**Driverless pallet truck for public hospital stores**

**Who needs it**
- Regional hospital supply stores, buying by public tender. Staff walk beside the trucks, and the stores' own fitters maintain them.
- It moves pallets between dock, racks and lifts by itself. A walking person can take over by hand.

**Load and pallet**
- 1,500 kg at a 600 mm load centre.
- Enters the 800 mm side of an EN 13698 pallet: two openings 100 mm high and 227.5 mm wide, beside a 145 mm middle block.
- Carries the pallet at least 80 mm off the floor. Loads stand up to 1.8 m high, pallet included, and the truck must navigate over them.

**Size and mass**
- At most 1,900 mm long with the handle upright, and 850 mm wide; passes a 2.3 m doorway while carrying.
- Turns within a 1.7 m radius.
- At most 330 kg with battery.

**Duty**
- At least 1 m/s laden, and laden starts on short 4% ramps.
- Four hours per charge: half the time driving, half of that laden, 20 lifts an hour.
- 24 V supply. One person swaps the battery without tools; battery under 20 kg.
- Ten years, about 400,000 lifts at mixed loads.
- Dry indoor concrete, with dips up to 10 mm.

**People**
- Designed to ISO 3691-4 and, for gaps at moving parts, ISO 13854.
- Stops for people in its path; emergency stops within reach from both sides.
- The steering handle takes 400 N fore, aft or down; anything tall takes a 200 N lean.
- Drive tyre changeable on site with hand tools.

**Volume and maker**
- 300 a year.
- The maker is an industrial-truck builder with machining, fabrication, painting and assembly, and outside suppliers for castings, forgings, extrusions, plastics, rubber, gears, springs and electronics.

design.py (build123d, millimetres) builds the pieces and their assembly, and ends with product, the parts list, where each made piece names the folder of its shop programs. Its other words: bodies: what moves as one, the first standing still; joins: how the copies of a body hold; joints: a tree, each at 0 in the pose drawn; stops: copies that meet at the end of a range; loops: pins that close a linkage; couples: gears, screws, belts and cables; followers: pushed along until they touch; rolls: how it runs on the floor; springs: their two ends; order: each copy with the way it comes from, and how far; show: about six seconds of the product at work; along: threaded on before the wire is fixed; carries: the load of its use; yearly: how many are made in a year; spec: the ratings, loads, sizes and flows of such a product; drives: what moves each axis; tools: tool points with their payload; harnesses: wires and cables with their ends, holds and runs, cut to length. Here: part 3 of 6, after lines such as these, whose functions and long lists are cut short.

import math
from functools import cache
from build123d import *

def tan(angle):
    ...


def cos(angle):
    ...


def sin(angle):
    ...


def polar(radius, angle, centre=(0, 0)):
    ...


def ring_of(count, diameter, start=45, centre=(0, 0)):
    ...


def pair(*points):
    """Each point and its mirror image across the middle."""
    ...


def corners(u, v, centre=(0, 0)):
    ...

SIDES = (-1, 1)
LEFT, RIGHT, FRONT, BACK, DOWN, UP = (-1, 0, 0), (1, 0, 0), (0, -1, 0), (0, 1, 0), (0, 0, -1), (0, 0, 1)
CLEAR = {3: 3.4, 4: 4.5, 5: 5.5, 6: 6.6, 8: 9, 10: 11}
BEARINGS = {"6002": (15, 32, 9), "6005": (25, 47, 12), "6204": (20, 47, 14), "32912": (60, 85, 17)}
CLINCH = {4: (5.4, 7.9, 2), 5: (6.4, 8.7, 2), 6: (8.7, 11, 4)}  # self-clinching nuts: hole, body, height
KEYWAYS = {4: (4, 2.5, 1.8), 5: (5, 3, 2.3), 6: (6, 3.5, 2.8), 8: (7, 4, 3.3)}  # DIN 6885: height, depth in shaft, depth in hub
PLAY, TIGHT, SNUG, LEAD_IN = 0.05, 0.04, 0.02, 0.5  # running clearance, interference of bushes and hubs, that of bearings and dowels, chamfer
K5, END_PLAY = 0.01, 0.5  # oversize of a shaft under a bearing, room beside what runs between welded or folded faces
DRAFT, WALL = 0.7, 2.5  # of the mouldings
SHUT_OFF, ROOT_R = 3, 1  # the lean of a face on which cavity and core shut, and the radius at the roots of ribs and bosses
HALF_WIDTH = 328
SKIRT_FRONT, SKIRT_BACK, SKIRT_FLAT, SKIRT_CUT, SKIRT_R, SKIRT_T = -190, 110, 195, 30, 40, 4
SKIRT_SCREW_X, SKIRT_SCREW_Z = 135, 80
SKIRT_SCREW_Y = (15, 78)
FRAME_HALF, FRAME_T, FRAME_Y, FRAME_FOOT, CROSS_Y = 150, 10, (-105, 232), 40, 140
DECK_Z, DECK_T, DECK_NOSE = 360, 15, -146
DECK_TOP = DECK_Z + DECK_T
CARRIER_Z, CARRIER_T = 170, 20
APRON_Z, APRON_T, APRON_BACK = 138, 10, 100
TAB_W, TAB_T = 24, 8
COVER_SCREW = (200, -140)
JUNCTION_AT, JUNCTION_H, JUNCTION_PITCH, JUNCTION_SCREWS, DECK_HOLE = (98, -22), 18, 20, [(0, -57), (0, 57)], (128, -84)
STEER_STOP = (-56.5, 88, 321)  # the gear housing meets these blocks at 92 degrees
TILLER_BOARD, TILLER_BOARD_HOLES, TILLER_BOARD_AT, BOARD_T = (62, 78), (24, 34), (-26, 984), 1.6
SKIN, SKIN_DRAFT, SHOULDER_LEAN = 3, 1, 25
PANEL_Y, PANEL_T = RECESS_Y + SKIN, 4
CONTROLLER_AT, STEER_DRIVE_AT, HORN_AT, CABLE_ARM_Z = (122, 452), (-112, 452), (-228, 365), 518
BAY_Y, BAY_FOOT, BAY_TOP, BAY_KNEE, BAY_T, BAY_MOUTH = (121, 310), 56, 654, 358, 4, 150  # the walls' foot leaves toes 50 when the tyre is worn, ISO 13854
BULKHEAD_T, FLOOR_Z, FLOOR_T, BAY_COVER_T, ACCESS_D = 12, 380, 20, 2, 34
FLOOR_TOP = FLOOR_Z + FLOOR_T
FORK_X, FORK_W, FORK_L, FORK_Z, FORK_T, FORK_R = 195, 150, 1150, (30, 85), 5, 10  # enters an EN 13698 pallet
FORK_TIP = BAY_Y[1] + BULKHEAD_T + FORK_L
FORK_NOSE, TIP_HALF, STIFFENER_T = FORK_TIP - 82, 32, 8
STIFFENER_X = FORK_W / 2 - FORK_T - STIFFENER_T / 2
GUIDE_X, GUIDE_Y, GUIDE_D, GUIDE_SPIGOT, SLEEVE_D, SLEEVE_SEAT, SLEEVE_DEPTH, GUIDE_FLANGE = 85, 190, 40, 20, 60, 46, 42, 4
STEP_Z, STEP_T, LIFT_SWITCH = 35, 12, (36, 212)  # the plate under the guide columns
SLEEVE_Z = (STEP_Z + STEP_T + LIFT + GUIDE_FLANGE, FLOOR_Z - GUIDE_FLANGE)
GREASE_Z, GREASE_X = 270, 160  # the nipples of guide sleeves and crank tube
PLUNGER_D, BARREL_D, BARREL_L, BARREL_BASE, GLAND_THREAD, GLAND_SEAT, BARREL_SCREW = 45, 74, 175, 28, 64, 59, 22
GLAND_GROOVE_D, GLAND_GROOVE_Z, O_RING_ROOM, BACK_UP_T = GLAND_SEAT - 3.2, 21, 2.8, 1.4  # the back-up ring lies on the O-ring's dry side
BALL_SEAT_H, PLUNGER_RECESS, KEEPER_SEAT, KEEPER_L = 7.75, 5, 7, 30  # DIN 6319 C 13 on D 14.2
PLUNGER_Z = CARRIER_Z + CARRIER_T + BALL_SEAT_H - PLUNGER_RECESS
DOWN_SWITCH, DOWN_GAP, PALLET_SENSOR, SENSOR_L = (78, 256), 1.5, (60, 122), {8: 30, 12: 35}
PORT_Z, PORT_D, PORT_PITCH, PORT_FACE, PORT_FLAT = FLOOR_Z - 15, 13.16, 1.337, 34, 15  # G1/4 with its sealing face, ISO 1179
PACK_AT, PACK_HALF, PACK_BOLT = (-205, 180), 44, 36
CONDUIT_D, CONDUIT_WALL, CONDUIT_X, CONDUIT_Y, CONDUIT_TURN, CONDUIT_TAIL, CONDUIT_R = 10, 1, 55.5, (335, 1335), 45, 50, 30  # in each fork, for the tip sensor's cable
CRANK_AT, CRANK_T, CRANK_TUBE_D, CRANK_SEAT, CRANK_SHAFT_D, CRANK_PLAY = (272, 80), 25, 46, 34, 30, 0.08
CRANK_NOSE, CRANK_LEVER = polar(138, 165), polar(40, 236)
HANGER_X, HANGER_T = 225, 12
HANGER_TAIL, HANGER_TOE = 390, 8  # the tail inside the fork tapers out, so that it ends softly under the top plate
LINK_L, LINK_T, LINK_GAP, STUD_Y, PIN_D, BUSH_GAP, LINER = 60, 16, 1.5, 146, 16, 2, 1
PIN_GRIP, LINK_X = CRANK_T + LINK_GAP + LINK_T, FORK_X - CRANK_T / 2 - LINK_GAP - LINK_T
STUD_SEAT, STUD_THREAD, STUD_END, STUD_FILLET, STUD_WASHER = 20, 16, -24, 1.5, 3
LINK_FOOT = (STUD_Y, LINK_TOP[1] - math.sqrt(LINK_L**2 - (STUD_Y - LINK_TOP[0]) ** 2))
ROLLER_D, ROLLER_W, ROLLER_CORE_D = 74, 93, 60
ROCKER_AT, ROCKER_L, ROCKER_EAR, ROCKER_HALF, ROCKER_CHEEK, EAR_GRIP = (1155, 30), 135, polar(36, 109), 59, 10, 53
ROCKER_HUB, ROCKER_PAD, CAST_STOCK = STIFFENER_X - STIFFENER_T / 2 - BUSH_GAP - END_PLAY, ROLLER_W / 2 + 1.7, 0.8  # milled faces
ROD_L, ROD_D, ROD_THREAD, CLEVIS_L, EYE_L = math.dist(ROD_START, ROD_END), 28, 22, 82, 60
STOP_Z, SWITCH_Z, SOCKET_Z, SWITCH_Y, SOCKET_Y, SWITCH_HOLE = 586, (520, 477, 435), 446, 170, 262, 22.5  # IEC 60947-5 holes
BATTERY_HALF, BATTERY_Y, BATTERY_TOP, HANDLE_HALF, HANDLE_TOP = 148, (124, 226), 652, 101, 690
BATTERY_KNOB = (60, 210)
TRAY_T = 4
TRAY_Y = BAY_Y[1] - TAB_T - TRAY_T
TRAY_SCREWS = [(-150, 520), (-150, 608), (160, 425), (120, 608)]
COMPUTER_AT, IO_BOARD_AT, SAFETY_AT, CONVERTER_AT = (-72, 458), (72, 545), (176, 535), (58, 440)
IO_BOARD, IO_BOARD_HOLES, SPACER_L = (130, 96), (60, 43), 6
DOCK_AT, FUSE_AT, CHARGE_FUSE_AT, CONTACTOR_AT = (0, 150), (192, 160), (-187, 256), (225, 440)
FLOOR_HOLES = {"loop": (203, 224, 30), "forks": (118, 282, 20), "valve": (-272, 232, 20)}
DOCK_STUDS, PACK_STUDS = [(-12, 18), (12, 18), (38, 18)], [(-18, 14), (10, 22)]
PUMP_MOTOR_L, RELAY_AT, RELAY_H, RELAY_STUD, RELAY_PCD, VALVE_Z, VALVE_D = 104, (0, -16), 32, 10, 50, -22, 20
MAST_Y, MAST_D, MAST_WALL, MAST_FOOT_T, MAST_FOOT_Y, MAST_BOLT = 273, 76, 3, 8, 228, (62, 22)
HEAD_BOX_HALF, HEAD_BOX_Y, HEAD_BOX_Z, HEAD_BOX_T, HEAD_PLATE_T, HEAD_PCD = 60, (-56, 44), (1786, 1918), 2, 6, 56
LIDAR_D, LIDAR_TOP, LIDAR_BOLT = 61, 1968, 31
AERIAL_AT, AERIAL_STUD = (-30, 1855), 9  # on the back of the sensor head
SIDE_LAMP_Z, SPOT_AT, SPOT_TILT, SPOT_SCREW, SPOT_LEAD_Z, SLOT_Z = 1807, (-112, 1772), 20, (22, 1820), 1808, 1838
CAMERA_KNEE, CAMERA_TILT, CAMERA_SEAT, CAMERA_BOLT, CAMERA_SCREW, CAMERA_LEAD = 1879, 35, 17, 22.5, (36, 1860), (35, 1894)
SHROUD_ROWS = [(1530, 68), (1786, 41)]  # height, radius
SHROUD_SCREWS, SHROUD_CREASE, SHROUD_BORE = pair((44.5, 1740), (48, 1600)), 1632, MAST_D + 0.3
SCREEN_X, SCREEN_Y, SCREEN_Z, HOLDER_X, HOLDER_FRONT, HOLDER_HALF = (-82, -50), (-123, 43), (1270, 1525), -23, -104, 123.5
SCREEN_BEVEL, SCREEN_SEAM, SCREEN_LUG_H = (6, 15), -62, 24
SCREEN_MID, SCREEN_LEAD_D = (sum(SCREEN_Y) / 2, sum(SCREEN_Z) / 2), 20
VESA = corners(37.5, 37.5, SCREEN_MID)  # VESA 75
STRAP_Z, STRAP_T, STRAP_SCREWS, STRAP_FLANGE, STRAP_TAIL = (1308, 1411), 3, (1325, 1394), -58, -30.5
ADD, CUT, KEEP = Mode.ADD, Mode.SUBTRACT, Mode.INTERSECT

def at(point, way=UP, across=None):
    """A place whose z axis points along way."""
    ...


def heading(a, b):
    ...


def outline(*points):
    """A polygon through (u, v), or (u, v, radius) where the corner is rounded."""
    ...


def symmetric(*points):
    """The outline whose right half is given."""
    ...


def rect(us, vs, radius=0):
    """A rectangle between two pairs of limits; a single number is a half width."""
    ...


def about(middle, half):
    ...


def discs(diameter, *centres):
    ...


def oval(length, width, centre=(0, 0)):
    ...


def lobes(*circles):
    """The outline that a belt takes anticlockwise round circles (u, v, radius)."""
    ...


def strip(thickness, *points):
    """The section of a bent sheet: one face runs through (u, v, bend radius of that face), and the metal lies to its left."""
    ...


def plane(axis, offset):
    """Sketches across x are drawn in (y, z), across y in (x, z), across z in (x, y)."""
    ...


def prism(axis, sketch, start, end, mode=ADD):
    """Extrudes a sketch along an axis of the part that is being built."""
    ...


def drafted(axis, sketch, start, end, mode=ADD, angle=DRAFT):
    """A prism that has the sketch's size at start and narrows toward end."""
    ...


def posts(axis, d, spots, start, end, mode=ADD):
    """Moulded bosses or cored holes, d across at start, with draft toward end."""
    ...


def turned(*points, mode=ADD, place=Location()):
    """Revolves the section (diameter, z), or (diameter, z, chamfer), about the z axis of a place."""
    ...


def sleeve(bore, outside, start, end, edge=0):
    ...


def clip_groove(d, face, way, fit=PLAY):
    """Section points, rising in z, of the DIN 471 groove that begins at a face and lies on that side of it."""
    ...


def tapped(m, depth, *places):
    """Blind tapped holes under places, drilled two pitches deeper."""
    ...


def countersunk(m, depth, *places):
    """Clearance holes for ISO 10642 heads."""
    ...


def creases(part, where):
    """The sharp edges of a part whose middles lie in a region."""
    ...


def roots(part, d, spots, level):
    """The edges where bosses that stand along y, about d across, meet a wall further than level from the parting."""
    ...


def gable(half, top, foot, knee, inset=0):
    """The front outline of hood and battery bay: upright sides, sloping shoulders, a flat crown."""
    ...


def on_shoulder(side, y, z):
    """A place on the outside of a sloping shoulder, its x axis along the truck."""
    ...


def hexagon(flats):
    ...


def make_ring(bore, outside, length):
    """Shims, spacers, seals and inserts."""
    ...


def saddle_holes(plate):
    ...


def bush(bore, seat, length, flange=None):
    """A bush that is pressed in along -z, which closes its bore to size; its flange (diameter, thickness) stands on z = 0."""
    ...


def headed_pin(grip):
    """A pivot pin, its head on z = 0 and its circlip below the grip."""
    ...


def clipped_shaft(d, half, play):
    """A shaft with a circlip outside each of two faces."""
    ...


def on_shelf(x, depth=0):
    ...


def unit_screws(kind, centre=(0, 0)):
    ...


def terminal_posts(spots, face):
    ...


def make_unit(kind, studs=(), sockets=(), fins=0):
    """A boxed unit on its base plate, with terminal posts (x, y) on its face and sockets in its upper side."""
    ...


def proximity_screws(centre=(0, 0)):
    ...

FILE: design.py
def make_fork_stiffener():
    """Doubles a flange of the fork from the heel on, and ends in the boss of the arm shaft."""
    low, high, (y, z) = FORK_Z[0] + 3, FORK_Z[1] - FORK_T - FORK_R, ROCKER_AT
    with BuildPart() as part:
        prism("x", outline((BAY_Y[1], low), (y - 54, low, 20), (y - 15, z - 16, 20), (y + 15, z - 16, 20), (y + 34, z - 6, 6), (y + 34, z + 16, 6), (y - 14, z + 16, 20), (y - 70, high, 20), (BAY_Y[1], high)),
              -STIFFENER_T / 2, STIFFENER_T / 2)
        prism("x", discs(20, ROCKER_AT), -STIFFENER_T, STIFFENER_T, CUT)
        prism("z", discs(4, (0, y)), 0, high, CUT)
    return part.part


def make_right_tip_cheek():
    """Its tail is lapped and welded inside the fork's flange."""
    knee, taper = (FORK_W / 2 - FORK_T, FORK_NOSE + 3), heading((FORK_W / 2, FORK_NOSE), (TIP_HALF, FORK_TIP))
    under = FORK_Z[1] - FORK_T
    with BuildPart() as part:
        prism("z", strip(FORK_T, (knee[0], FORK_NOSE - 46), (*knee, 2 * FORK_T), polar(8, taper, knee)), under - 35, under - FORK_R)
        extrude(Plane((*knee, under), (*polar(1, taper), 0), (*polar(1, taper - 90), 0)) * outline((8, -35), (80, -20, 6), (80, 0), (8, 0)), -FORK_T)
    return part.part


def make_left_tip_cheek():
    with BuildPart() as part:
        add(make_right_tip_cheek())
        mirror(about=Plane.YZ, mode=Mode.REPLACE)
    return part.part


def conduit_line():
    knee = (0, CONDUIT_Y[1])
    return (0, CONDUIT_Y[0]), knee, polar(CONDUIT_TAIL, 90 - CONDUIT_TURN, knee)


def make_fork_conduit():
    """It is stitch-welded into the fork's inner corner, and leads the tip sensor's cable past push rod and roller."""
    with BuildPart() as part:
        with BuildLine() as path:
            FilletPolyline(*conduit_line(), radius=CONDUIT_R)
        sweep(plane("y", CONDUIT_Y[0]) * (discs(CONDUIT_D) - discs(CONDUIT_D - 2 * CONDUIT_WALL)), path.line)
    return part.part


def make_conduit_bush():
    return bush(3.2, CONDUIT_D - 2 * CONDUIT_WALL, 8, (CONDUIT_D - 0.4, 1.5))


def make_tip_sensor():
    with BuildPart() as part:
        prism("z", rect(17, 13, 2), -16, 0)
        prism("y", discs(9, *pair((7, -8))), 12, 13, CUT)
        prism("y", discs(8, (0, -8)), -13, -6, CUT)
        tapped(4, 8, *[at((side * 10, 0, 0)) for side in SIDES])
    return part.part


def make_bulkhead():
    with BuildPart() as part:
        prism("y", symmetric(*gable(HALF_WIDTH, BAY_TOP, FORK_Z[0], BAY_KNEE)), 0, BULKHEAD_T)
        prism("y", rect(BAY_MOUTH, (BAY_TOP - MAST_FOOT_T, BAY_TOP)), 0, BULKHEAD_T, CUT)
        prism("y", discs(12, PALLET_SENSOR) + saddle_holes("Bulkhead"), 0, BULKHEAD_T, CUT)
        for side in SIDES:
            prism("y", rect(about(side * FORK_X, FORK_W / 2 + 0.2), (0, FORK_Z[1] + 0.2), FORK_R + FORK_T), 0, BULKHEAD_T, CUT)
    return part.part

def shoulder(side, holes):
    line = [*gable(HALF_WIDTH, BAY_TOP, BAY_FOOT, BAY_KNEE), (BAY_MOUTH, BAY_TOP)]
    with BuildPart() as part:
        prism("y", strip(BAY_T, *[(side * p[0], *p[1:]) for p in line[::side]]), *BAY_Y)
        prism("x", discs(ACCESS_D, CRANK_AT), side * 300, side * 340, CUT)  # the crank shaft passes here
        for place, d in [(on_shoulder(side, SWITCH_Y, STOP_Z), SWITCH_HOLE), *holes]:
            extrude(place * discs(d), -BAY_T, mode=CUT)
    return part.part


def make_left_shoulder():
    socket = on_shoulder(-1, SOCKET_Y, SOCKET_Z)
    return shoulder(-1, [(socket, 36), *[(socket * Pos(0, side * 30), 4) for side in SIDES]])


def make_right_shoulder():
    return shoulder(1, [(on_shoulder(1, SWITCH_Y, z), SWITCH_HOLE) for z in SWITCH_Z])


def make_bay_floor():
    half = HALF_WIDTH - (FLOOR_TOP - BAY_KNEE) * tan(SHOULDER_LEAN) - BAY_T / cos(SHOULDER_LEAN) - 0.1
    with BuildPart() as part:
        prism("z", rect(half, BAY_Y), 0, FLOOR_T)
        prism("z", discs(GUIDE_D, *pair((GUIDE_X, GUIDE_Y))), 0, FLOOR_T, CUT)
        prism("z", discs(12, DOWN_SWITCH), 0, FLOOR_T, CUT)
        prism("z", discs(80, PACK_AT), 0, FLOOR_T, CUT)
        prism("z", discs(CLEAR[6], *corners(PACK_BOLT, PACK_BOLT, PACK_AT)), 0, FLOOR_T, CUT)
        for x, y, d in FLOOR_HOLES.values():
            prism("z", discs(d, (x, y)), 0, FLOOR_T, CUT)
        prism("z", discs(4, *unit_screws("fuses", FUSE_AT), *unit_screws("charge fuse", CHARGE_FUSE_AT), *ring_of(2, 110, 0, DOCK_AT)), 0, FLOOR_T, CUT)
        countersunk(8, FLOOR_T, *[at((x, y, FLOOR_T)) for x, y in pair((BARREL_SCREW, GUIDE_Y))])
    return part.part


def make_crank_hanger():
    """Carries the crank shaft, and ties the fork's heel to bulkhead and floor."""
    wall, under = BAY_Y[1], FORK_Z[1] - FORK_T
    end = wall + HANGER_TAIL
    with BuildPart() as part:
        prism("x", outline((236, 40, 25), (400, 40), (end, under - HANGER_TOE), (end, under), (wall, under), (wall, FLOOR_Z), (270, FLOOR_Z), (236, 160, 40)), -HANGER_T / 2, HANGER_T / 2)
        prism("x", discs(CRANK_SHAFT_D + 0.25, CRANK_AT), -HANGER_T, HANGER_T, CUT)
        prism("x", saddle_holes("Crank hanger"), -HANGER_T, HANGER_T, CUT)
    return part.part


def make_column_step():
    with BuildPart() as part:
        prism("z", symmetric((FORK_X - FORK_W / 2 - 6, GUIDE_Y - 29, 20), (FORK_X - FORK_W / 2 - 6, BAY_Y[1])), 0, STEP_T)
        prism("z", discs(GUIDE_SPIGOT, *pair((GUIDE_X, GUIDE_Y))), 0, STEP_T, CUT)
        prism("z", discs(3, *proximity_screws(LIFT_SWITCH)), 0, STEP_T, CUT)
        prism("z", discs(26, (0, GUIDE_Y)), 0, STEP_T, CUT)
    return part.part


def make_mast_bridge():
    with BuildPart() as part:
        prism("z", rect(176.5, (MAST_FOOT_Y, BAY_Y[1])), -12, 0)
        prism("z", discs(52, (0, MAST_Y - 2)), -12, 0, CUT)
        prism("z", discs(10, *corners(*MAST_BOLT, (0, MAST_Y - 4))), -12, 0, CUT)
    return part.part


def bay_cover_tabs():
    """Places of the tabs inside the shoulders, on their front faces."""
    inset = BAY_T + TAB_W / 2
    sloping = [at((on_shoulder(side, BAY_Y[0], 548) * Pos(0, 0, -inset)).position, FRONT, (side * cos(SHOULDER_LEAN), 0, sin(SHOULDER_LEAN))) for side in SIDES]
    return [*sloping, *[at((side * (HALF_WIDTH - inset), BAY_Y[0], 232), FRONT, RIGHT) for side in SIDES]]


def make_bay_cover():
    with BuildPart() as part:
        prism("y", symmetric(*gable(HALF_WIDTH, BAY_TOP, 215, BAY_KNEE)), -BAY_COVER_T, 0)
        prism("y", outline((-156, 200), (215, 200), (215, 362, 10), (156, 362, 5), (156, FLOOR_Z - 3, 5), (-156, FLOOR_Z - 3, 5)), -BAY_COVER_T, 0, CUT)
        prism("y", discs(7, *[(p.position.X, p.position.Z) for p in bay_cover_tabs()]), -BAY_COVER_T, 0, CUT)
    return part.part


def make_guide_column():
    """Its spigot is screwed into the step and its top clipped in the bay floor, so it also ties the two against the cylinder at the top of the stroke."""
    clip, d, spigot, end = FLOOR_TOP - STEP_Z - STEP_T + 0.3, GUIDE_D - PLAY, GUIDE_SPIGOT - SNUG, END_PLAY - STEP_T
    with BuildPart() as part:
        turned((0, end), (spigot, end, 1), (spigot, 0), (d, 0, 1), *clip_groove(GUIDE_D, clip, 1), (d, clip + 6.7, 1), (0, clip + 6.7))
        tapped(10, 30, at((0, 0, end), DOWN))
    return part.part


# ---------------------------------------------------------------- hydraulics
def make_barrel():
    """It hangs mouth down from the bay floor; z = 0 is its mouth."""
    depth, port = BARREL_L - BARREL_BASE, BARREL_L - FLOOR_Z + PORT_Z
    with BuildPart() as part:
        turned((GLAND_THREAD, 0, LEAD_IN), (BARREL_D, 0, LEAD_IN), (BARREL_D, BARREL_L, 1), (0, BARREL_L), (0, depth), (PLUNGER_D + 4, depth), (PLUNGER_D + 4, 29),
               (GLAND_SEAT, 29), (GLAND_SEAT, 19, 1), (GLAND_THREAD + 1, 19), (GLAND_THREAD + 1, 15), (GLAND_THREAD, 15))
        prism("y", rect(20, about(port, PORT_FLAT)), PORT_FACE, BARREL_D, CUT)
        turned((0, 1), (PORT_D, 1), (PORT_D, -13), (11.8, -13), (11.8, -30), (0, -33.5), mode=CUT, place=at((0, PORT_FACE, port), BACK))
        turned((0, depth), (16, depth), (16, port), (0, port + 4.8), mode=CUT)
        tapped(8, 12, *[at((side * BARREL_SCREW, 0, BARREL_L)) for side in SIDES])
    return part.part


def make_gland():
    """The flats take a spanner; the grooves take wiper, rod seal, and the O-ring with its back-up ring."""
    relief, nose, ring, seal = GLAND_THREAD - 3, GLAND_SEAT - 0.1, GLAND_GROOVE_D, PLUNGER_D + 8
    low, high = GLAND_GROOVE_Z, GLAND_GROOVE_Z + BACK_UP_T + O_RING_ROOM
    with BuildPart() as part:
        turned((PLUNGER_D, -10, LEAD_IN), (BARREL_D, -10, 1), (BARREL_D, 0), (relief, 0), (relief, 3), (GLAND_THREAD, 3), (GLAND_THREAD, 14, 1), (nose, 14), (nose, low), (ring, low), (ring, high), (nose, high), (nose, 28, 1),
               (PLUNGER_D, 28, 1), (PLUNGER_D, 11), (seal, 11), (seal, 5), (PLUNGER_D, 5), (PLUNGER_D, -4), (seal, -4), (seal, -8), (PLUNGER_D, -8))
        prism("z", rect(BARREL_D, BARREL_D / 2 - 2), -10, 30, KEEP)
    return part.part


def make_plunger():
    """It stands on a ball seat that slides on the carrier, so that the guides alone take side loads; a loose shoulder screw keeps it there."""
    length = FLOOR_Z - BARREL_BASE - PLUNGER_Z - 1.25
    with BuildPart() as part:
        turned((0, KEEPER_SEAT), (13, KEEPER_SEAT), (13, PLUNGER_RECESS), (26, PLUNGER_RECESS), (26, 0), (PLUNGER_D - PLAY, 0, 1), (PLUNGER_D - PLAY, length, 2), (0, length))
        tapped(10, 19, at((0, 0, KEEPER_SEAT), DOWN))
    return part.part


def valve_seat():
    return at((-PACK_HALF, 0, VALVE_Z), LEFT, BACK)


def make_power_pack():
    """Motor above the valve block, pump and tank below it; z = 0 is the block's top."""
    with BuildPart() as part:
        prism("z", rect(PACK_HALF, PACK_HALF, 3), -42, 0)
        turned((0, -172), (84, -172, 6), (84, -42), (0, -42))
        turned((0, 0), (78, 0), (78, PUMP_MOTOR_L, 3), (0, PUMP_MOTOR_L))
        terminal_posts(PACK_STUDS, PUMP_MOTOR_L)
        extrude(valve_seat() * discs(VALVE_D), -28, mode=CUT)
        turned((0, 0), (PORT_D, 0), (PORT_D, -13), (6, -13), (6, -30), (0, -30), mode=CUT, place=at((0, PACK_HALF, PORT_Z - FLOOR_Z), BACK))
        tapped(6, 12, *[at((x, y, 0)) for x, y in corners(PACK_BOLT, PACK_BOLT)])
        tapped(4, 8, *[at((x, y, PUMP_MOTOR_L)) for x, y in ring_of(2, RELAY_PCD, 0, RELAY_AT)])
    return part.part


def make_start_relay():
    with BuildPart() as part:
        prism("z", oval(RELAY_PCD + 10, 12), 0, 3)
        turned((0, 0), (38, 0), (38, RELAY_H, 2), (0, RELAY_H))
        terminal_posts(pair((RELAY_STUD, 0)), RELAY_H)
        prism("z", discs(CLEAR[4], *ring_of(2, RELAY_PCD, 0)), 0, 3, CUT)
    return part.part


def make_lowering_valve():
    with BuildPart() as part:
        turned((0, -26), (14, -26, 1), (14, -12), (VALVE_D, -12), (VALVE_D, 0), (0, 0))
        prism("z", hexagon(24), 0, 6)
        turned((0, 6), (32, 6, 1), (32, 38, 1), (16, 38), (16, 44, 1), (0, 44))
    return part.part


def make_elbow():
    with BuildPart() as part:
        prism("z", discs(PORT_D), -10, 0)
        prism("z", hexagon(19), 0, 6)
        prism("z", rect(7, 7, 2), 6, 27)
        prism("x", discs(12, (0, 20)), 7, 24)
        prism("z", discs(6), -10, 23, CUT)
        prism("x", discs(5.5, (0, 20)), 0, 24, CUT)
    return part.part


# ---------------------------------------------------------------- lift linkage
def make_bell_crank():
    with BuildPart() as part:
        prism("x", lobes((0, 0, 34), (*CRANK_NOSE, 16), (*CRANK_LEVER, 16)), -CRANK_T / 2, CRANK_T / 2)
        for d, centre in ((CRANK_TUBE_D + 0.4, (0, 0)), (PIN_D, CRANK_NOSE), (18, CRANK_LEVER)):
            prism("x", discs(d, centre), -CRANK_T, CRANK_T, CUT)
    return part.part


def make_crank_tube():
    half = HANGER_X - BUSH_GAP - END_PLAY
    with BuildPart() as part:
        sleeve(CRANK_SEAT, CRANK_TUBE_D, -half, half, LEAD_IN)
        prism("x", discs(6, (0, GREASE_X)), -CRANK_TUBE_D, 0, CUT)
    return part.part


def make_crank_bush():
    return bush(CRANK_SHAFT_D, CRANK_SEAT, 40, (44, BUSH_GAP))


def make_crank_shaft():
    return clipped_shaft(CRANK_SHAFT_D, HANGER_X + HANGER_T, CRANK_PLAY)


def make_link():
    with BuildPart() as part:
        prism("z", oval(LINK_L + 32, 32, (LINK_L / 2, 0)), 0, LINK_T)
        prism("z", discs(18, (0, 0), (LINK_L, 0)), 0, LINK_T, CUT)
    return part.part


def make_crank_pin():
    return headed_pin(PIN_GRIP)


def make_rod_pin():
    return headed_pin(EAR_GRIP)


def make_plain_bush():
    return bush(PIN_D, 18, CRANK_T)


def clevis_outline():
    """Hollowed on top to pass under the crank tube."""
    with BuildSketch() as sketch:
        add([discs(30), rect((0, CLEVIS_L), 15)])
        add(discs(CRANK_TUBE_D + 4, (-CRANK_LEVER[0], -CRANK_LEVER[1])), mode=CUT)
    return sketch.sketch


def clevis_slot():
    return rect(CRANK_T / 2 + 0.4, (-40, 58), 7)


def make_clevis():
    half = PIN_GRIP / 2
    with BuildPart() as part:
        prism("x", clevis_outline(), -half, half)
        prism("z", clevis_slot(), -15, 15, CUT)
        prism("x", discs(PIN_D), -half, half, CUT)
        prism("y", discs(ROD_THREAD), 50, CLEVIS_L, CUT)
    return part.part


def make_push_rod():
    start, end = CLEVIS_L - 22, ROD_L - EYE_L
    with BuildPart() as part:
        turned((0, start), (ROD_THREAD, start, 1), (ROD_THREAD, start + 42), (19.6, start + 42), (19.6, start + 46), (ROD_D, start + 46), (ROD_D, end), (0, end))
    return part.part


def make_rod_eye():
    with BuildPart() as part:
        prism("x", discs(28), -CRANK_T / 2, CRANK_T / 2)
        prism("x", rect((-EYE_L, 0), 11), -CRANK_T / 2, CRANK_T / 2)
        prism("x", discs(18), -CRANK_T, CRANK_T, CUT)
    return part.part


@cache
def rocker_casting(stock):
    """The roller arm, with stock on the hub's ends and on the roller's pads; y runs from its pivot to the roller."""
    heel = ROCKER_EAR[0] - 14
    with BuildPart() as part:
        prism("x", discs(32), -ROCKER_HUB - stock, ROCKER_HUB + stock)
        prism("x", lobes((4, 0, 12), (70, 0, 6)), -ROCKER_HALF + 2, ROCKER_HALF - 2)
        for side in SIDES:
            prism("x", lobes((0, 0, 17), (ROCKER_L, 0, 18)), side * (ROCKER_HALF - ROCKER_CHEEK), side * ROCKER_HALF)
            prism("x", discs(30, (ROCKER_L, 0)), side * (ROCKER_PAD - stock), side * ROCKER_HALF)
            prism("x", lobes((*ROCKER_EAR, 14), (heel + 5, 0, 5), (0, 0, 17), (34, 0, 5)), side * (CRANK_T / 2 + 0.4), side * EAR_GRIP / 2)
    return part.part


def arm_nipple():
    """A grease gun reaches it through the fork's window."""
    return at((0, *polar(16, 66)), (0, *polar(1, 66)), RIGHT)


def make_roller_arm():
    with BuildPart() as part:
        add(rocker_casting(0))
        for d, centre in ((23, (0, 0)), (20, (ROCKER_L, 0)), (PIN_D, ROCKER_EAR)):
            prism("x", discs(d, centre), -80, 80, CUT)
        prism("z", discs(5, (ROCKER_HALF - ROCKER_CHEEK / 2, ROCKER_L)), -20, 20, CUT)
        extrude(arm_nipple() * discs(6), -10, mode=CUT)
    return part.part


def make_arm_bush():
    return bush(20, 23, 25, (30, BUSH_GAP))


def make_arm_shaft():
    """It ends inside the fork's flanks, and a spring pin holds it in a boss."""
    half = FORK_W / 2 - END_PLAY
    with BuildPart() as part:
        turned((0, -half), (20 - PLAY, -half, LEAD_IN), (20 - PLAY, half, LEAD_IN), (0, half))
        prism("x", discs(4, (0, STIFFENER_X)), -11, 11, CUT)
    return part.part


def make_roller_spacer():
    return make_ring(21, 25, ROLLER_W - 2 * BEARINGS["6204"][2])


def make_roller_axle():
    with BuildPart() as part:
        turned((0, -ROCKER_HALF), (20 - SNUG, -ROCKER_HALF, 1), (20 - SNUG, ROCKER_HALF + 2, 1), (0, ROCKER_HALF + 2))
        prism("x", discs(5, (0, ROCKER_HALF - ROCKER_CHEEK / 2)), -11, 11, CUT)
    return part.part


def make_roller_core():
    half = ROLLER_W / 2
    with BuildPart() as part:
        sleeve(47 - SNUG, ROLLER_CORE_D, -half, half, LEAD_IN)
        sleeve(42, 48, 14 - half, half - 14)
    return part.part


def make_roller_tread():
    with BuildPart() as part:
        turned((ROLLER_CORE_D, 1 - ROLLER_W / 2), (ROLLER_D, 1 - ROLLER_W / 2, 2), (ROLLER_D, ROLLER_W / 2 - 1, 2), (ROLLER_CORE_D, ROLLER_W / 2 - 1))
    return part.part


# ---------------------------------------------------------------- battery and switches
def make_battery():
    middle = sum(BATTERY_Y) / 2
    with BuildPart() as part:
        prism("y", symmetric((HANDLE_HALF + 2, BATTERY_TOP - 10), (HANDLE_HALF - 2, HANDLE_TOP - 3, 30), (0, HANDLE_TOP + 1, 200)), middle - 13, middle + 13)
        prism("y", rect(72, (BATTERY_TOP - 40, HANDLE_TOP - 10), 24), middle - 13, middle + 13, CUT)
        fillet(creases(part.part, lambda p: p.Z > BATTERY_TOP - 9), 3)
        prism("z", rect(BATTERY_HALF, BATTERY_Y, 8), FLOOR_TOP, BATTERY_TOP)
        turned((0, 0), (20, 0), (20, 4, 1), (10, 4), (10, 9), (24, 9, 1), (24, 18, 3), (0, 18), place=Pos(*BATTERY_KNOB, BATTERY_TOP))
        prism("z", rect(63, (BATTERY_Y[0] + 8, BATTERY_Y[1])), FLOOR_TOP, FLOOR_TOP + 31, CUT)
        prism("z", rect(GUIDE_X + 28, (GUIDE_Y - 30, BATTERY_Y[1])), FLOOR_TOP, FLOOR_TOP + 10, CUT)
        prism("z", rect(30.3, about(middle, 12.3), 4), FLOOR_TOP, FLOOR_TOP + 48, CUT)
    return part.part


def make_battery_dock():
    """The battery plugs onto its tongue; the terminals stand behind the battery."""
    with BuildPart() as part:
        prism("z", rect(62, (DOCK_AT[1] - 14, DOCK_AT[1] + 14), 3), 0, 3)
        prism("z", rect(48, (DOCK_AT[1] - 14, BATTERY_Y[1] + 2), 3), 0, 30)
        prism("z", rect(30, about(sum(BATTERY_Y) / 2, 12), 4), 30, 46)
        chamfer(part.edges().group_by(Axis.Z)[-1], 2)
        prism("y", discs(12, *DOCK_STUDS), BATTERY_Y[1] + 2, BATTERY_Y[1] + 5)
        prism("y", discs(6, *DOCK_STUDS), BATTERY_Y[1] + 5, BATTERY_Y[1] + 14)
        prism("z", discs(CLEAR[4], *ring_of(2, 110, 0, DOCK_AT)), 0, 3, CUT)
    return part.part


def switch_body(depth):
    turned((0, -depth), (20, -depth), (20, -13), (22, -13), (22, 0), (0, 0))


def make_stop_switch():
    with BuildPart() as part:
        switch_body(34)
        turned((0, 0), (29, 0), (29, 4, 1), (0, 4))
    return part.part


def make_stop_mushroom():
    with BuildPart() as part:
        turned((0, 4), (25, 4), (25, 16), (38, 19), (38, 24, 2), (0, 26))
    return part.part


def make_push_switch():
    with BuildPart() as part:
        switch_body(28)
        turned((0, 0), (28, 0), (27, 14, 1), (21, 14), (21, 12), (0, 12))
    return part.part


def make_key_switch():
    with BuildPart() as part:
        switch_body(28)
        turned((0, 0), (28, 0), (27, 14, 1), (0, 14))
        prism("z", rect(5, 1), 4, 14, CUT)
    return part.part


def make_charge_socket():
    with BuildPart() as part:
        prism("z", rect(24, 38, 4), 0, 13)
        prism("z", discs(35), -24, 0)
        prism("z", rect(20, 23, 3), 12, 13, CUT)
        prism("z", rect(19, 22, 2), 12, 14)
        prism("z", discs(CLEAR[4], *ring_of(2, 60, 90)), 0, 13, CUT)
        prism("z", discs(8.5, *ring_of(2, 60, 90)), 5, 13, CUT)
    return part.part


# ---------------------------------------------------------------- mast, drawn about its own axis
def make_mast_foot():
    with BuildPart() as part:
        prism("z", rect(BAY_MOUTH - 0.5, (MAST_FOOT_Y - MAST_Y, BAY_Y[1] + BULKHEAD_T - MAST_Y), 2), -MAST_FOOT_T, 0)
        prism("z", discs(56), -MAST_FOOT_T, 0, CUT)
        countersunk(10, MAST_FOOT_T, *[at((x, y, 0)) for x, y in corners(*MAST_BOLT, (0, -4))])
    return part.part


def make_mast_tube():
    with BuildPart() as part:
        sleeve(MAST_D - 2 * MAST_WALL, MAST_D, BAY_TOP, HEAD_BOX_Z[0] - HEAD_PLATE_T)
        prism("y", discs(6, (0, SHROUD_SCREWS[0][1])), 0, 50, CUT)
        prism("x", discs(SCREEN_LEAD_D, (0, SCREEN_MID[1])), -50, 0, CUT)
    return part.part


def make_mast_cap():
    with BuildPart() as part:
        sleeve(40, MAST_D - 2, -HEAD_PLATE_T, 0)
        prism("z", discs(5, *ring_of(4, HEAD_PCD)), -HEAD_PLATE_T, 0, CUT)
    return part.part


def shroud_cone(grow=0):
    (low, wide), (high, narrow) = SHROUD_ROWS
    turned((0, low), (2 * (wide + grow), low), (2 * (narrow + grow), high), (0, high))


@cache
def shroud_form(way, inset=0):
    """Half of the cone under the sensor head, cut aslant down to the screen; the front has a boss, two V-shaped ridges and a crease."""
    low, high = SHROUD_ROWS[0][0] + inset, SHROUD_ROWS[1][0]
    with BuildPart() as form:
        shroud_cone(-inset)
        if way < 0:
            with Locations(at((0, -44, 1668), BACK)):
                Sphere(25 - inset)
            if not inset:
                fillet(creases(form.part, lambda p: SHROUD_CREASE < p.Z < high - 1), ROOT_R)
            for grow, tip in () if inset else ((1.2, 1634), (1.8, 1664)):
                with BuildPart():
                    shroud_cone(grow)
                    drafted("y", symmetric((0, tip), (56, tip + 78), (56, tip + 94), (0, tip + 16)), 0, -80, KEEP)
            prism("z", outline((0, 1.5 * inset - 57, 0 if inset else ROOT_R), (16, 1.5 * inset - 72), (-16, 1.5 * inset - 72)), low - 5, SHROUD_CREASE, CUT)
        drafted("y", outline((-80, low), (-inset / 2, low, 20), (80, low + 72 + inset / 2), (80, high + 9), (-80, high + 9)), 0, way * 80, KEEP)
    return form.part


def shroud_lugs(way):
    posts("y", 10, SHROUD_SCREWS[:2], 0, way * 12)


def shroud_wells():
    posts("y", 7.4, SHROUD_SCREWS, 50, 3, CUT)


def shroud_half(way, boss):
    add(shroud_form(way))
    shroud_lugs(way)
    with BuildPart() as room:
        add(shroud_form(way, WALL))
        fillet(creases(room.part, lambda p: abs(p.Y) > 1 and p.Z < SHROUD_CREASE), ROOT_R)
        posts("y", boss + 1, SHROUD_SCREWS, way * 50, 0, CUT)
        fillet(roots(room.part, boss + 1, SHROUD_SCREWS[2:], 0), ROOT_R)
    add(room.part, mode=CUT)
    prism("z", discs(SHROUD_BORE), BAY_TOP, HEAD_BOX_Z[0], CUT)


def make_front_shroud():
    with BuildPart() as part:
        shroud_half(-1, 6)
        prism("y", discs(2.3, *SHROUD_SCREWS), -10, 0, CUT)
    return part.part


def make_rear_shroud():
    """Its peg stands in a hole of the mast."""
    peg = [(0, SHROUD_SCREWS[0][1])]
    with BuildPart() as part:
        shroud_half(1, 10)
        shroud_wells()
        prism("y", discs(3.2, *SHROUD_SCREWS), 0, 3, CUT)
        posts("y", 6, peg, 44.5, MAST_D / 2 - MAST_WALL)
        fillet(roots(part.part, 6, peg, MAST_D / 2), ROOT_R)
    return part.part


def make_sensor_housing():
    half, (front, back) = HEAD_BOX_HALF, HEAD_BOX_Y
    with BuildPart() as part:
        prism("z", strip(HEAD_BOX_T, (-half, back), (-half, front, 4), (half, front, 4), (half, back)), *HEAD_BOX_Z)
        prism("x", discs(SWITCH_HOLE, (0, SIDE_LAMP_Z)), -half, half, CUT)
        prism("y", rect(14, about(SLOT_Z, 5.5), 3), front, 0, CUT)
        prism("y", discs(CLINCH[4][0], *pair(CAMERA_SCREW, SPOT_SCREW)), front, 0, CUT)
        prism("y", discs(19, CAMERA_LEAD), front, 0, CUT)
        prism("y", discs(18, (0, SPOT_LEAD_Z)), front, 0, CUT)
    return part.part


def head_plate():
    half, (front, back) = HEAD_BOX_HALF - HEAD_BOX_T - 0.1, HEAD_BOX_Y
    prism("z", symmetric((half, front + HEAD_BOX_T + 0.1, 3), (half, back)), 0, HEAD_PLATE_T)
    tapped(3, 8, *[at((side * 44, back, HEAD_PLATE_T / 2), BACK) for side in SIDES])


def make_head_floor():
    with BuildPart() as part:
        head_plate()
        prism("z", discs(24, (0, -6)), 0, HEAD_PLATE_T, CUT)
        prism("z", discs(CLEAR[5], *ring_of(4, HEAD_PCD)), 0, HEAD_PLATE_T, CUT)
    return part.part


def make_head_roof():
    with BuildPart() as part:
        head_plate()
        prism("z", discs(70), 0, HEAD_PLATE_T, CUT)
        countersunk(3, HEAD_PLATE_T, *[at((x, y, HEAD_PLATE_T)) for x, y in corners(LIDAR_BOLT, LIDAR_BOLT)])
    return part.part


HEAD_BACK_SCREWS = pair((44, HEAD_BOX_Z[0] + HEAD_PLATE_T / 2), (44, HEAD_BOX_Z[1] - HEAD_PLATE_T / 2))


def make_head_back():
    with BuildPart() as part:
        prism("y", rect(HEAD_BOX_HALF, (HEAD_BOX_Z[0] - 1, HEAD_BOX_Z[1] + 1), 2), 0, HEAD_BOX_T)
        prism("y", discs(CLEAR[3], *HEAD_BACK_SCREWS) + discs(12.5, AERIAL_AT), 0, HEAD_BOX_T, CUT)
    return part.part


def make_aerial():
    """A dome on a threaded stud, with its socket in the stud's end."""
    with BuildPart() as part:
        turned((0, 4 - AERIAL_STUD), (8, 4 - AERIAL_STUD), (8, -AERIAL_STUD), (12, -AERIAL_STUD, LEAD_IN), (12, 0), (46, 0), (42, 18), (0, 18))
        fillet(part.edges().sort_by(Axis.Z)[-1], 8)
    return part.part


def make_top_lidar():
    """Its base hangs under the roof; z = 0 is the roof's underside."""
    with BuildPart() as part:
        prism("z", rect(36, 36, 5), -6, 0)
        turned((0, -44), (14, -44), (14, -34), (60, -34, 2), (60, -6), (0, -6))
        prism("z", discs(3, *corners(LIDAR_BOLT, LIDAR_BOLT)), -6, 0, CUT)
    return part.part


def make_lidar_window():
    top = LIDAR_TOP - HEAD_BOX_Z[1] + HEAD_PLATE_T
    with BuildPart() as part:
        turned((0, 0), (LIDAR_D + 3, 0), (LIDAR_D - 3, top - 11), (68, top - 11, 1), (68, top, 3), (0, top))
    return part.part


def camera_seat():
    """The middle of the camera's back; z is the way it looks."""
    return at((0, *polar(CAMERA_SEAT, 90 + CAMERA_TILT, (HEAD_BOX_Y[0] - 2, CAMERA_KNEE))), (0, -cos(CAMERA_TILT), -sin(CAMERA_TILT)), RIGHT)


def make_camera_bracket():
    knee = (HEAD_BOX_Y[0] - 2, CAMERA_KNEE)
    with BuildPart() as part:
        prism("x", strip(2, polar(28, 90 + CAMERA_TILT, knee), (*knee, 2), (knee[0], CAMERA_SCREW[1])), -29, 29)
        prism("y", rect(45, about(CAMERA_SCREW[1], 8), 4), knee[0], HEAD_BOX_Y[0])
        prism("y", discs(CLEAR[4], *pair(CAMERA_SCREW)), knee[0], HEAD_BOX_Y[0], CUT)
        extrude(camera_seat() * discs(CLEAR[3], *pair((CAMERA_BOLT, 0))), -2, mode=CUT)
    return part.part


def make_camera():
    with BuildPart() as part:
        prism("z", oval(90, 25), 0, 25)
        prism("z", oval(87, 22), 24, 25, CUT)
        for side in SIDES:
            turned((0, -1), (8, -1), (8, 4, 1), (3, 4), (3, 2), (0, 2), place=at((side * 45, 0, 10), (side, 0, 0)))
        tapped(3, 5, *[at((x, y, 0), DOWN) for x, y in pair((CAMERA_BOLT, 0))])
    return part.part


def make_camera_glass():
    with BuildPart() as part:
        prism("z", oval(87, 22), 24, 25.5)
        prism("z", discs(9, (-31, 0), (-8, 0), (19, 0), (33, 0)), 25, 26, CUT)
    return part.part


def spot_face():
    return at((0, *SPOT_AT), (0, -cos(SPOT_TILT), -sin(SPOT_TILT)), RIGHT)


def spot_window():
    return oval(76, 34) - rect(1.5, 15.5)


def make_spot_lamp():
    wall = HEAD_BOX_Y[0]
    with BuildPart() as part:
        extrude(spot_face() * oval(96, 50), -40)
        fillet(part.edges().filter_by(GeomType.CIRCLE), 4)
        extrude(spot_face() * spot_window(), -3, mode=CUT)
        prism("y", rect(38, (1796, SPOT_SCREW[1] + 6), 3), wall - 3, wall)
        for x in (-36, -12, -4, 4, 12, 36):
            prism("x", outline((wall - 3, 1800), (wall - 3, 1814), (-82, 1812), (-92, 1795), (-76, 1790)), x - 1.5, x + 1.5)
        prism("y", discs(CLEAR[4], *pair(SPOT_SCREW)), wall - 3, wall, CUT)
    return part.part


def make_spot_lens():
    with BuildPart() as part:
        prism("z", spot_window(), -3, -1.5)
        for side in SIDES:
            turned((0, -2), (32, -2), (30, 0.5), (16, 2.5), (0, 3), place=Pos(side * 19, 0))
    return part.part


def make_side_lamp():
    with BuildPart() as part:
        switch_body(16)
        prism("z", rect(16, 16, 3), 0, 5)
        turned((0, 5), (31, 5), (31, 15, 1), (0, 15))
    return part.part


def make_side_lens():
    with BuildPart() as part:
        prism("z", discs(28), 15, 26)
        fillet(part.edges().sort_by(Axis.Z)[-1], 9)
    return part.part


def screen_glass(room=0):
    return rect(about(SCREEN_MID[0], 70 + room), about(SCREEN_MID[1], 110 + room), 3 + room)


def make_screen():
    """Its bezel is bevelled at both ends; a seam runs round the case, and a lug stands on top."""
    (face, back), (low, high) = SCREEN_X, SCREEN_Z
    with BuildPart() as part:
        prism("x", rect(SCREEN_Y, SCREEN_Z, 14), *SCREEN_X)
        fillet(part.edges().filter_by(GeomType.CIRCLE), 4)
        for z, way in ((low, 1), (high, -1)):
            prism("y", outline((face, z), (face + SCREEN_BEVEL[0], z), (face, z + way * SCREEN_BEVEL[1])), *SCREEN_Y, CUT)
        prism("x", rect(SCREEN_Y, SCREEN_Z) - rect((SCREEN_Y[0] + 1, SCREEN_Y[1] - 1), (low + 1, high - 1), 13), *about(SCREEN_SEAM, 0.5), CUT)
        prism("y", rect((face + 9, back - 4), (high - 4, high + SCREEN_LUG_H), 3), SCREEN_Y[0] + 15, SCREEN_Y[0] + 55)
        prism("x", screen_glass(1.2), face, face + 2, CUT)
        for x in (-75, -60):
            prism("y", rect(about(x, 4), about(SCREEN_Z[0] + 18, 3), 1), SCREEN_Y[0], SCREEN_Y[0] + 6, CUT)
        tapped(4, 8, *[at((SCREEN_X[1], y, z), RIGHT) for y, z in VESA])
    return part.part


def make_screen_glass():
    with BuildPart() as part:
        prism("x", screen_glass(), SCREEN_X[0] + 0.5, SCREEN_X[0] + 2)
    return part.part


def strap_screws():
    return [*[at((HOLDER_X, STRAP_FLANGE, z), RIGHT) for z in STRAP_SCREWS], *[at((STRAP_TAIL, MAST_D / 2, z), BACK) for z in STRAP_SCREWS]]


def holder_form(inset=0):
    with BuildPart() as form:
        drafted("x", rect((HOLDER_FRONT + inset, MAST_D / 2 - inset), about(SCREEN_MID[1], HOLDER_HALF - inset), 12 - inset), SCREEN_X[1], HOLDER_X - inset)
        if not inset:
            fillet(form.faces().sort_by(Axis.X)[-1].edges(), 4)
        prism("z", discs(MAST_D + 2 * inset), *SCREEN_Z, CUT)
        posts("x", 9 + 1.6 * inset, VESA, HOLDER_X, SCREEN_X[1] + SKIN - inset, CUT)
        if not inset:  # a collar lines the mast's cable hole, and carries the screen's weight
            posts("x", SCREEN_LEAD_D - 0.2, [(0, SCREEN_MID[1])], -MAST_D / 2 - 1, 6 - MAST_D / 2)
    return form.part


def make_screen_holder():
    with BuildPart() as part:
        add(holder_form())
        with BuildPart(mode=Mode.PRIVATE) as room:
            add(holder_form(SKIN))
            posts("x", 12, [(STRAP_FLANGE, z) for z in STRAP_SCREWS], HOLDER_X, HOLDER_X - 11, CUT)
            for z in (1300, 1345, 1415, 1470):
                drafted("x", rect((HOLDER_FRONT, MAST_D / 2), about(z, 1.2)), HOLDER_X, SCREEN_X[1], CUT)
        with BuildPart(mode=CUT):
            for pocket in room.solids():
                add(pocket.fillet(SKIN / 2, creases(pocket, lambda p: p.X > SCREEN_X[1] + 1)))
            for z in STRAP_SCREWS:
                drafted("x", rect((MAST_D / 2 - 8, MAST_D / 2), about(z, 5.3)), HOLDER_X, STRAP_TAIL - 5.3, CUT)
        prism("x", discs(SCREEN_LEAD_D - 4.5, (0, SCREEN_MID[1])), SCREEN_X[1], HOLDER_X, CUT)
        prism("x", discs(CLEAR[4], *VESA), SCREEN_X[1], HOLDER_X, CUT)
        for place in strap_screws():
            extrude(place * discs(6), -11, mode=CUT)
    return part.part

def make_screen_strap():
    r = MAST_D / 2
    with BuildPart() as part:
        sleeve(MAST_D, MAST_D + 2 * STRAP_T, *STRAP_Z)
        split(bisect_by=Plane.YZ)
        prism("z", rect((STRAP_TAIL - 10, 0), (r, r + STRAP_T)), *STRAP_Z)
        prism("z", strip(STRAP_T, (0, -r), (HOLDER_X, -r, 2 * STRAP_T), (HOLDER_X, STRAP_FLANGE - 10)), *STRAP_Z)
        for place in strap_screws():
            extrude(place * discs(6), STRAP_T, mode=CUT)
    return part.part


# ---------------------------------------------------------------- circuit boards, bare
def board(size, holes):
    with BuildPart() as part:
        prism("z", rect(size[0] / 2, size[1] / 2), 0, BOARD_T)
        prism("z", discs(3.2, *corners(*holes)), 0, BOARD_T, CUT)
    return part.part


def make_tiller_board():
    return board(TILLER_BOARD, TILLER_BOARD_HOLES)


def make_io_board():
    return board(IO_BOARD, IO_BOARD_HOLES)


def make_control_tray():
    with BuildPart() as part:
        prism("y", outline((-162, 406, 5), (262, 406, 5), (262, 472, 5), (215, 490, 5), (215, 578, 5), (190, 622, 5), (-162, 622, 5)), 0, TRAY_T)
        prism("y", discs(7, *TRAY_SCREWS), 0, TRAY_T, CUT)
        prism("y", discs(4, *unit_screws("computer", COMPUTER_AT), *unit_screws("safety", SAFETY_AT), *unit_screws("converter", CONVERTER_AT), *unit_screws("contactor", CONTACTOR_AT)), 0, TRAY_T, CUT)
        prism("y", discs(3, *corners(*IO_BOARD_HOLES, IO_BOARD_AT)), 0, TRAY_T, CUT)
    return part.part


def socket_at(x, width, height=10, row=0):
    return x, width, height, row


# Terminal posts and sockets of the boxed units
STUDS = {"controller": [(-32, 26), (-32, 2), (-32, -22), (30, 2), (30, -22)], "fuses": [(-12, 20), (12, 20), (12, -16)], "contactor": [(0, -14), (0, 14)], "charge fuse": [(0, -15), (0, 15)]}
SOCKETS = {"controller": [socket_at(-38, 14), socket_at(-16, 14), socket_at(10, 19), socket_at(37, 17)],
           "steer drive": [socket_at(-42, 15), socket_at(-20, 11), socket_at(1, 11), socket_at(22, 11), socket_at(43, 8)],
           "computer": [socket_at(-50, 12, 7), socket_at(-24, 12.5, 5), socket_at(2, 8.4, 2.6), socket_at(46, 8), socket_at(24, 8, 8)],
           "safety": [socket_at(0, 35, row=12), socket_at(0, 37.5, row=-12)], "converter": [socket_at(0, 8)]}


def make_traction_controller():
    return make_unit("controller", STUDS["controller"], SOCKETS["controller"])


def make_steering_drive():
    return make_unit("steer drive", sockets=SOCKETS["steer drive"], fins=8)


def make_computer():
    return make_unit("computer", sockets=SOCKETS["computer"], fins=11)


def make_safety_controller():
    return make_unit("safety", sockets=SOCKETS["safety"])


def make_converter():
    return make_unit("converter", sockets=SOCKETS["converter"])


def make_fuse_block():
    return make_unit("fuses", STUDS["fuses"])


def make_charge_fuse():
    return make_unit("charge fuse", STUDS["charge fuse"])


def make_contactor():
    return make_unit("contactor", STUDS["contactor"])


# ================================================================ where each copy stands, and the order of assembly
PLACES, BODIES, JOINS, PLACE_OF = {}, {"chassis": []}, [], {}
HERE = Location()


def put(piece, body, *places):
    """Adds copies of a piece to a body, and gives their names."""
    names = []
    for place in places or [HERE]:
        PLACES.setdefault(piece, []).append(place)
        names.append(f"{piece}-{len(PLACES[piece])}")
        PLACE_OF[names[-1]] = place
    BODIES.setdefault(body, []).extend(names)
    return names


def join(how, these, those):
    """Joins copies one to one, or all of them to a single copy."""
    JOINS.extend([a, b, how] for a, b in zip(these, those * len(these) if len(those) == 1 else those))
    return these


def come(copies, way=None, travel=40, **more):
    return {"put": copies, **({"from": list(way), "travel": travel} if way else {}), **more}


def axis_of(place, way=UP):
    return tuple(round(v, 6) for v in (place * Pos(way)).position - place.position)


def fit(copies, travel=40):
    """Steps in which each copy comes in along its own z axis."""
    ways = {}
    for name in copies:
        ways.setdefault(axis_of(PLACE_OF[name]), []).append(name)
    return [come(names, way, travel) for way, names in ways.items()]


def group(name, *steps):
    return {"group": name, "steps": list(steps)}


def on_axle(z, x=0, turn=0, y=0):
    """The place of a round piece that lies across the truck, its keyway up."""
    return at((x, y, z), RIGHT, UP) * Rot(0, 0, turn)


def across(x, yz, side):
    return at((side * x, *yz), (side, 0, 0), UP)


def bearing(number, inner, outer, place):
    """Both rings; inner and outer are (body, the copy that the ring is pressed on or in, if any)."""
    return [*join("press", put(f"Bearing {number} inner", inner[0], place), inner[1]), *join("press", put(f"Bearing {number} outer", outer[0], place), outer[1])]


def circlips(d, body, shaft, *places):
    return join("snap", put(f"Circlip {d}", body, *places), shaft)


def clinch_nuts(m, body, sheet, places):
    # pressing makes the sheet flow into the nut's undercut
    return join("press", put(f"Clinch nut M{m}", body, *places), sheet)


def key_in(place, d, width, length, middle):
    return place * Pos(d / 2 - KEYWAYS[width][1], 0, middle)


def glazed(housing, glass, body, places, glass_places=None):
    """A bought unit and the lens or pane that comes with it."""
    return put(housing, body, *places) + put(glass, body, *(glass_places or places))


def mount_unit(piece, kind, body, place):
    return [*fit(put(piece, body, place), 30), *fit(put("Cap screw M4x8", body, *[place * Pos(x, y, 3) for x, y in unit_screws(kind)]), 15)]


def barrel_sensor(piece, m, body, place, nut):
    """It is screwed in until its face stands at a place."""
    return [*fit(put(piece, body, place)), *fit(put(f"Sensor nut M{m}", body, place * at((0, 0, -nut), DOWN, BACK)), 25)]


def on_panel(centre):
    return at((centre[0], PANEL_Y, centre[1]), FRONT, RIGHT)


def on_tray(centre):
    return at((centre[0], TRAY_Y, centre[1]), FRONT, RIGHT)


UNIT_PLACES = {"controller": on_panel(CONTROLLER_AT), "steer drive": on_panel(STEER_DRIVE_AT), "computer": on_tray(COMPUTER_AT), "safety": on_tray(SAFETY_AT),
               "converter": on_tray(CONVERTER_AT), "fuses": Pos(*FUSE_AT, FLOOR_TOP), "charge fuse": Pos(*CHARGE_FUSE_AT, FLOOR_TOP), "contactor": on_tray(CONTACTOR_AT)}
JUNCTION = Pos(*JUNCTION_AT, DECK_TOP)
HANDS = {-1: "left", 1: "right"}


def drive_frame():
    # the guide sleeves are bored after welding
    deck = put("Deck", "chassis", Pos(0, 0, DECK_Z))
    sides = join("weld", put("Frame side", "chassis", Pos(-FRAME_HALF, 0, 0), Pos(FRAME_HALF - FRAME_T, 0, 0)), deck)
    wall = join("weld", put("Cross wall", "chassis", Pos(0, CROSS_Y, 0)), deck)
    carrier = join("weld", put("Carrier", "chassis", Pos(0, 0, CARRIER_Z)), wall)
    sleeves = join("weld", put("Guide sleeve", "chassis", *[Pos(p) for p in pair((GUIDE_X, GUIDE_Y, 0))]), deck)
    apron = put("Apron", "chassis", Pos(0, 0, APRON_Z))
    for plate in (wall, carrier, apron):
        join("weld", sides, plate)
    join("weld", sleeves, carrier)
    studs = [across(FRAME_HALF, LINK_FOOT, side) for side in SIDES]
    tabs = join("weld", put("Skirt tab", "chassis", *[place * Pos(0, 0, -SKIRT_T) for place in skirt_screws()]), apron)
    pads = join("weld", put("Weld tab", "chassis", *[on_shelf(x, SKIN) for x, _ in pair(COVER_SCREW)]), apron)
    stops = join("weld", put("Steering stop", "chassis", *[Pos(0, side * STEER_STOP[1], 0) for side in SIDES]), deck)
    bushes = [join("press", put("Guide bush", "chassis", *[at((x, y, z), way) for x, y in pair((GUIDE_X, GUIDE_Y))]), sleeves) for z, way in zip(SLEEVE_Z, (DOWN, UP))]
    return [come(deck), come(wall, DOWN), come(sides, DOWN), come(carrier, DOWN, 150), come(sleeves, UP, 220), come(apron, FRONT, 220), come(tabs, DOWN), come(pads, UP),
            come(stops, DOWN), *fit(bushes[0] + bushes[1], 50), *fit(put("Grease nipple", "chassis", *[at((x, y - SLEEVE_D / 2, GREASE_Z), FRONT) for x, y in pair((GUIDE_X, GUIDE_Y))])),
            *fit(put("Link stud", "chassis", *studs)), *fit(put("Washer M16", "chassis", *[stud * at((0, 0, -FRAME_T), DOWN) for stud in studs])),
            *fit(put("Stud nut", "chassis", *[stud * at((0, 0, -FRAME_T - STUD_WASHER), DOWN) for stud in studs])), *fit(put("Deck grommet", "chassis", Pos(*DECK_HOLE, DECK_Z))),
            *fit(put("Junction box", "chassis", JUNCTION)), *fit(put("Cap screw M4x10", "chassis", *[JUNCTION * Pos(x, y, 3) for x, y in JUNCTION_SCREWS]))]


def skirt_screws():
    return [*[at((side * SKIRT_SCREW_X, SKIRT_FRONT, SKIRT_SCREW_Z), FRONT, RIGHT) for side in SIDES],
            *[at((side * HALF_WIDTH, y, SKIRT_SCREW_Z), (side, 0, 0), (0, side, 0)) for side in SIDES for y in SKIRT_SCREW_Y]]
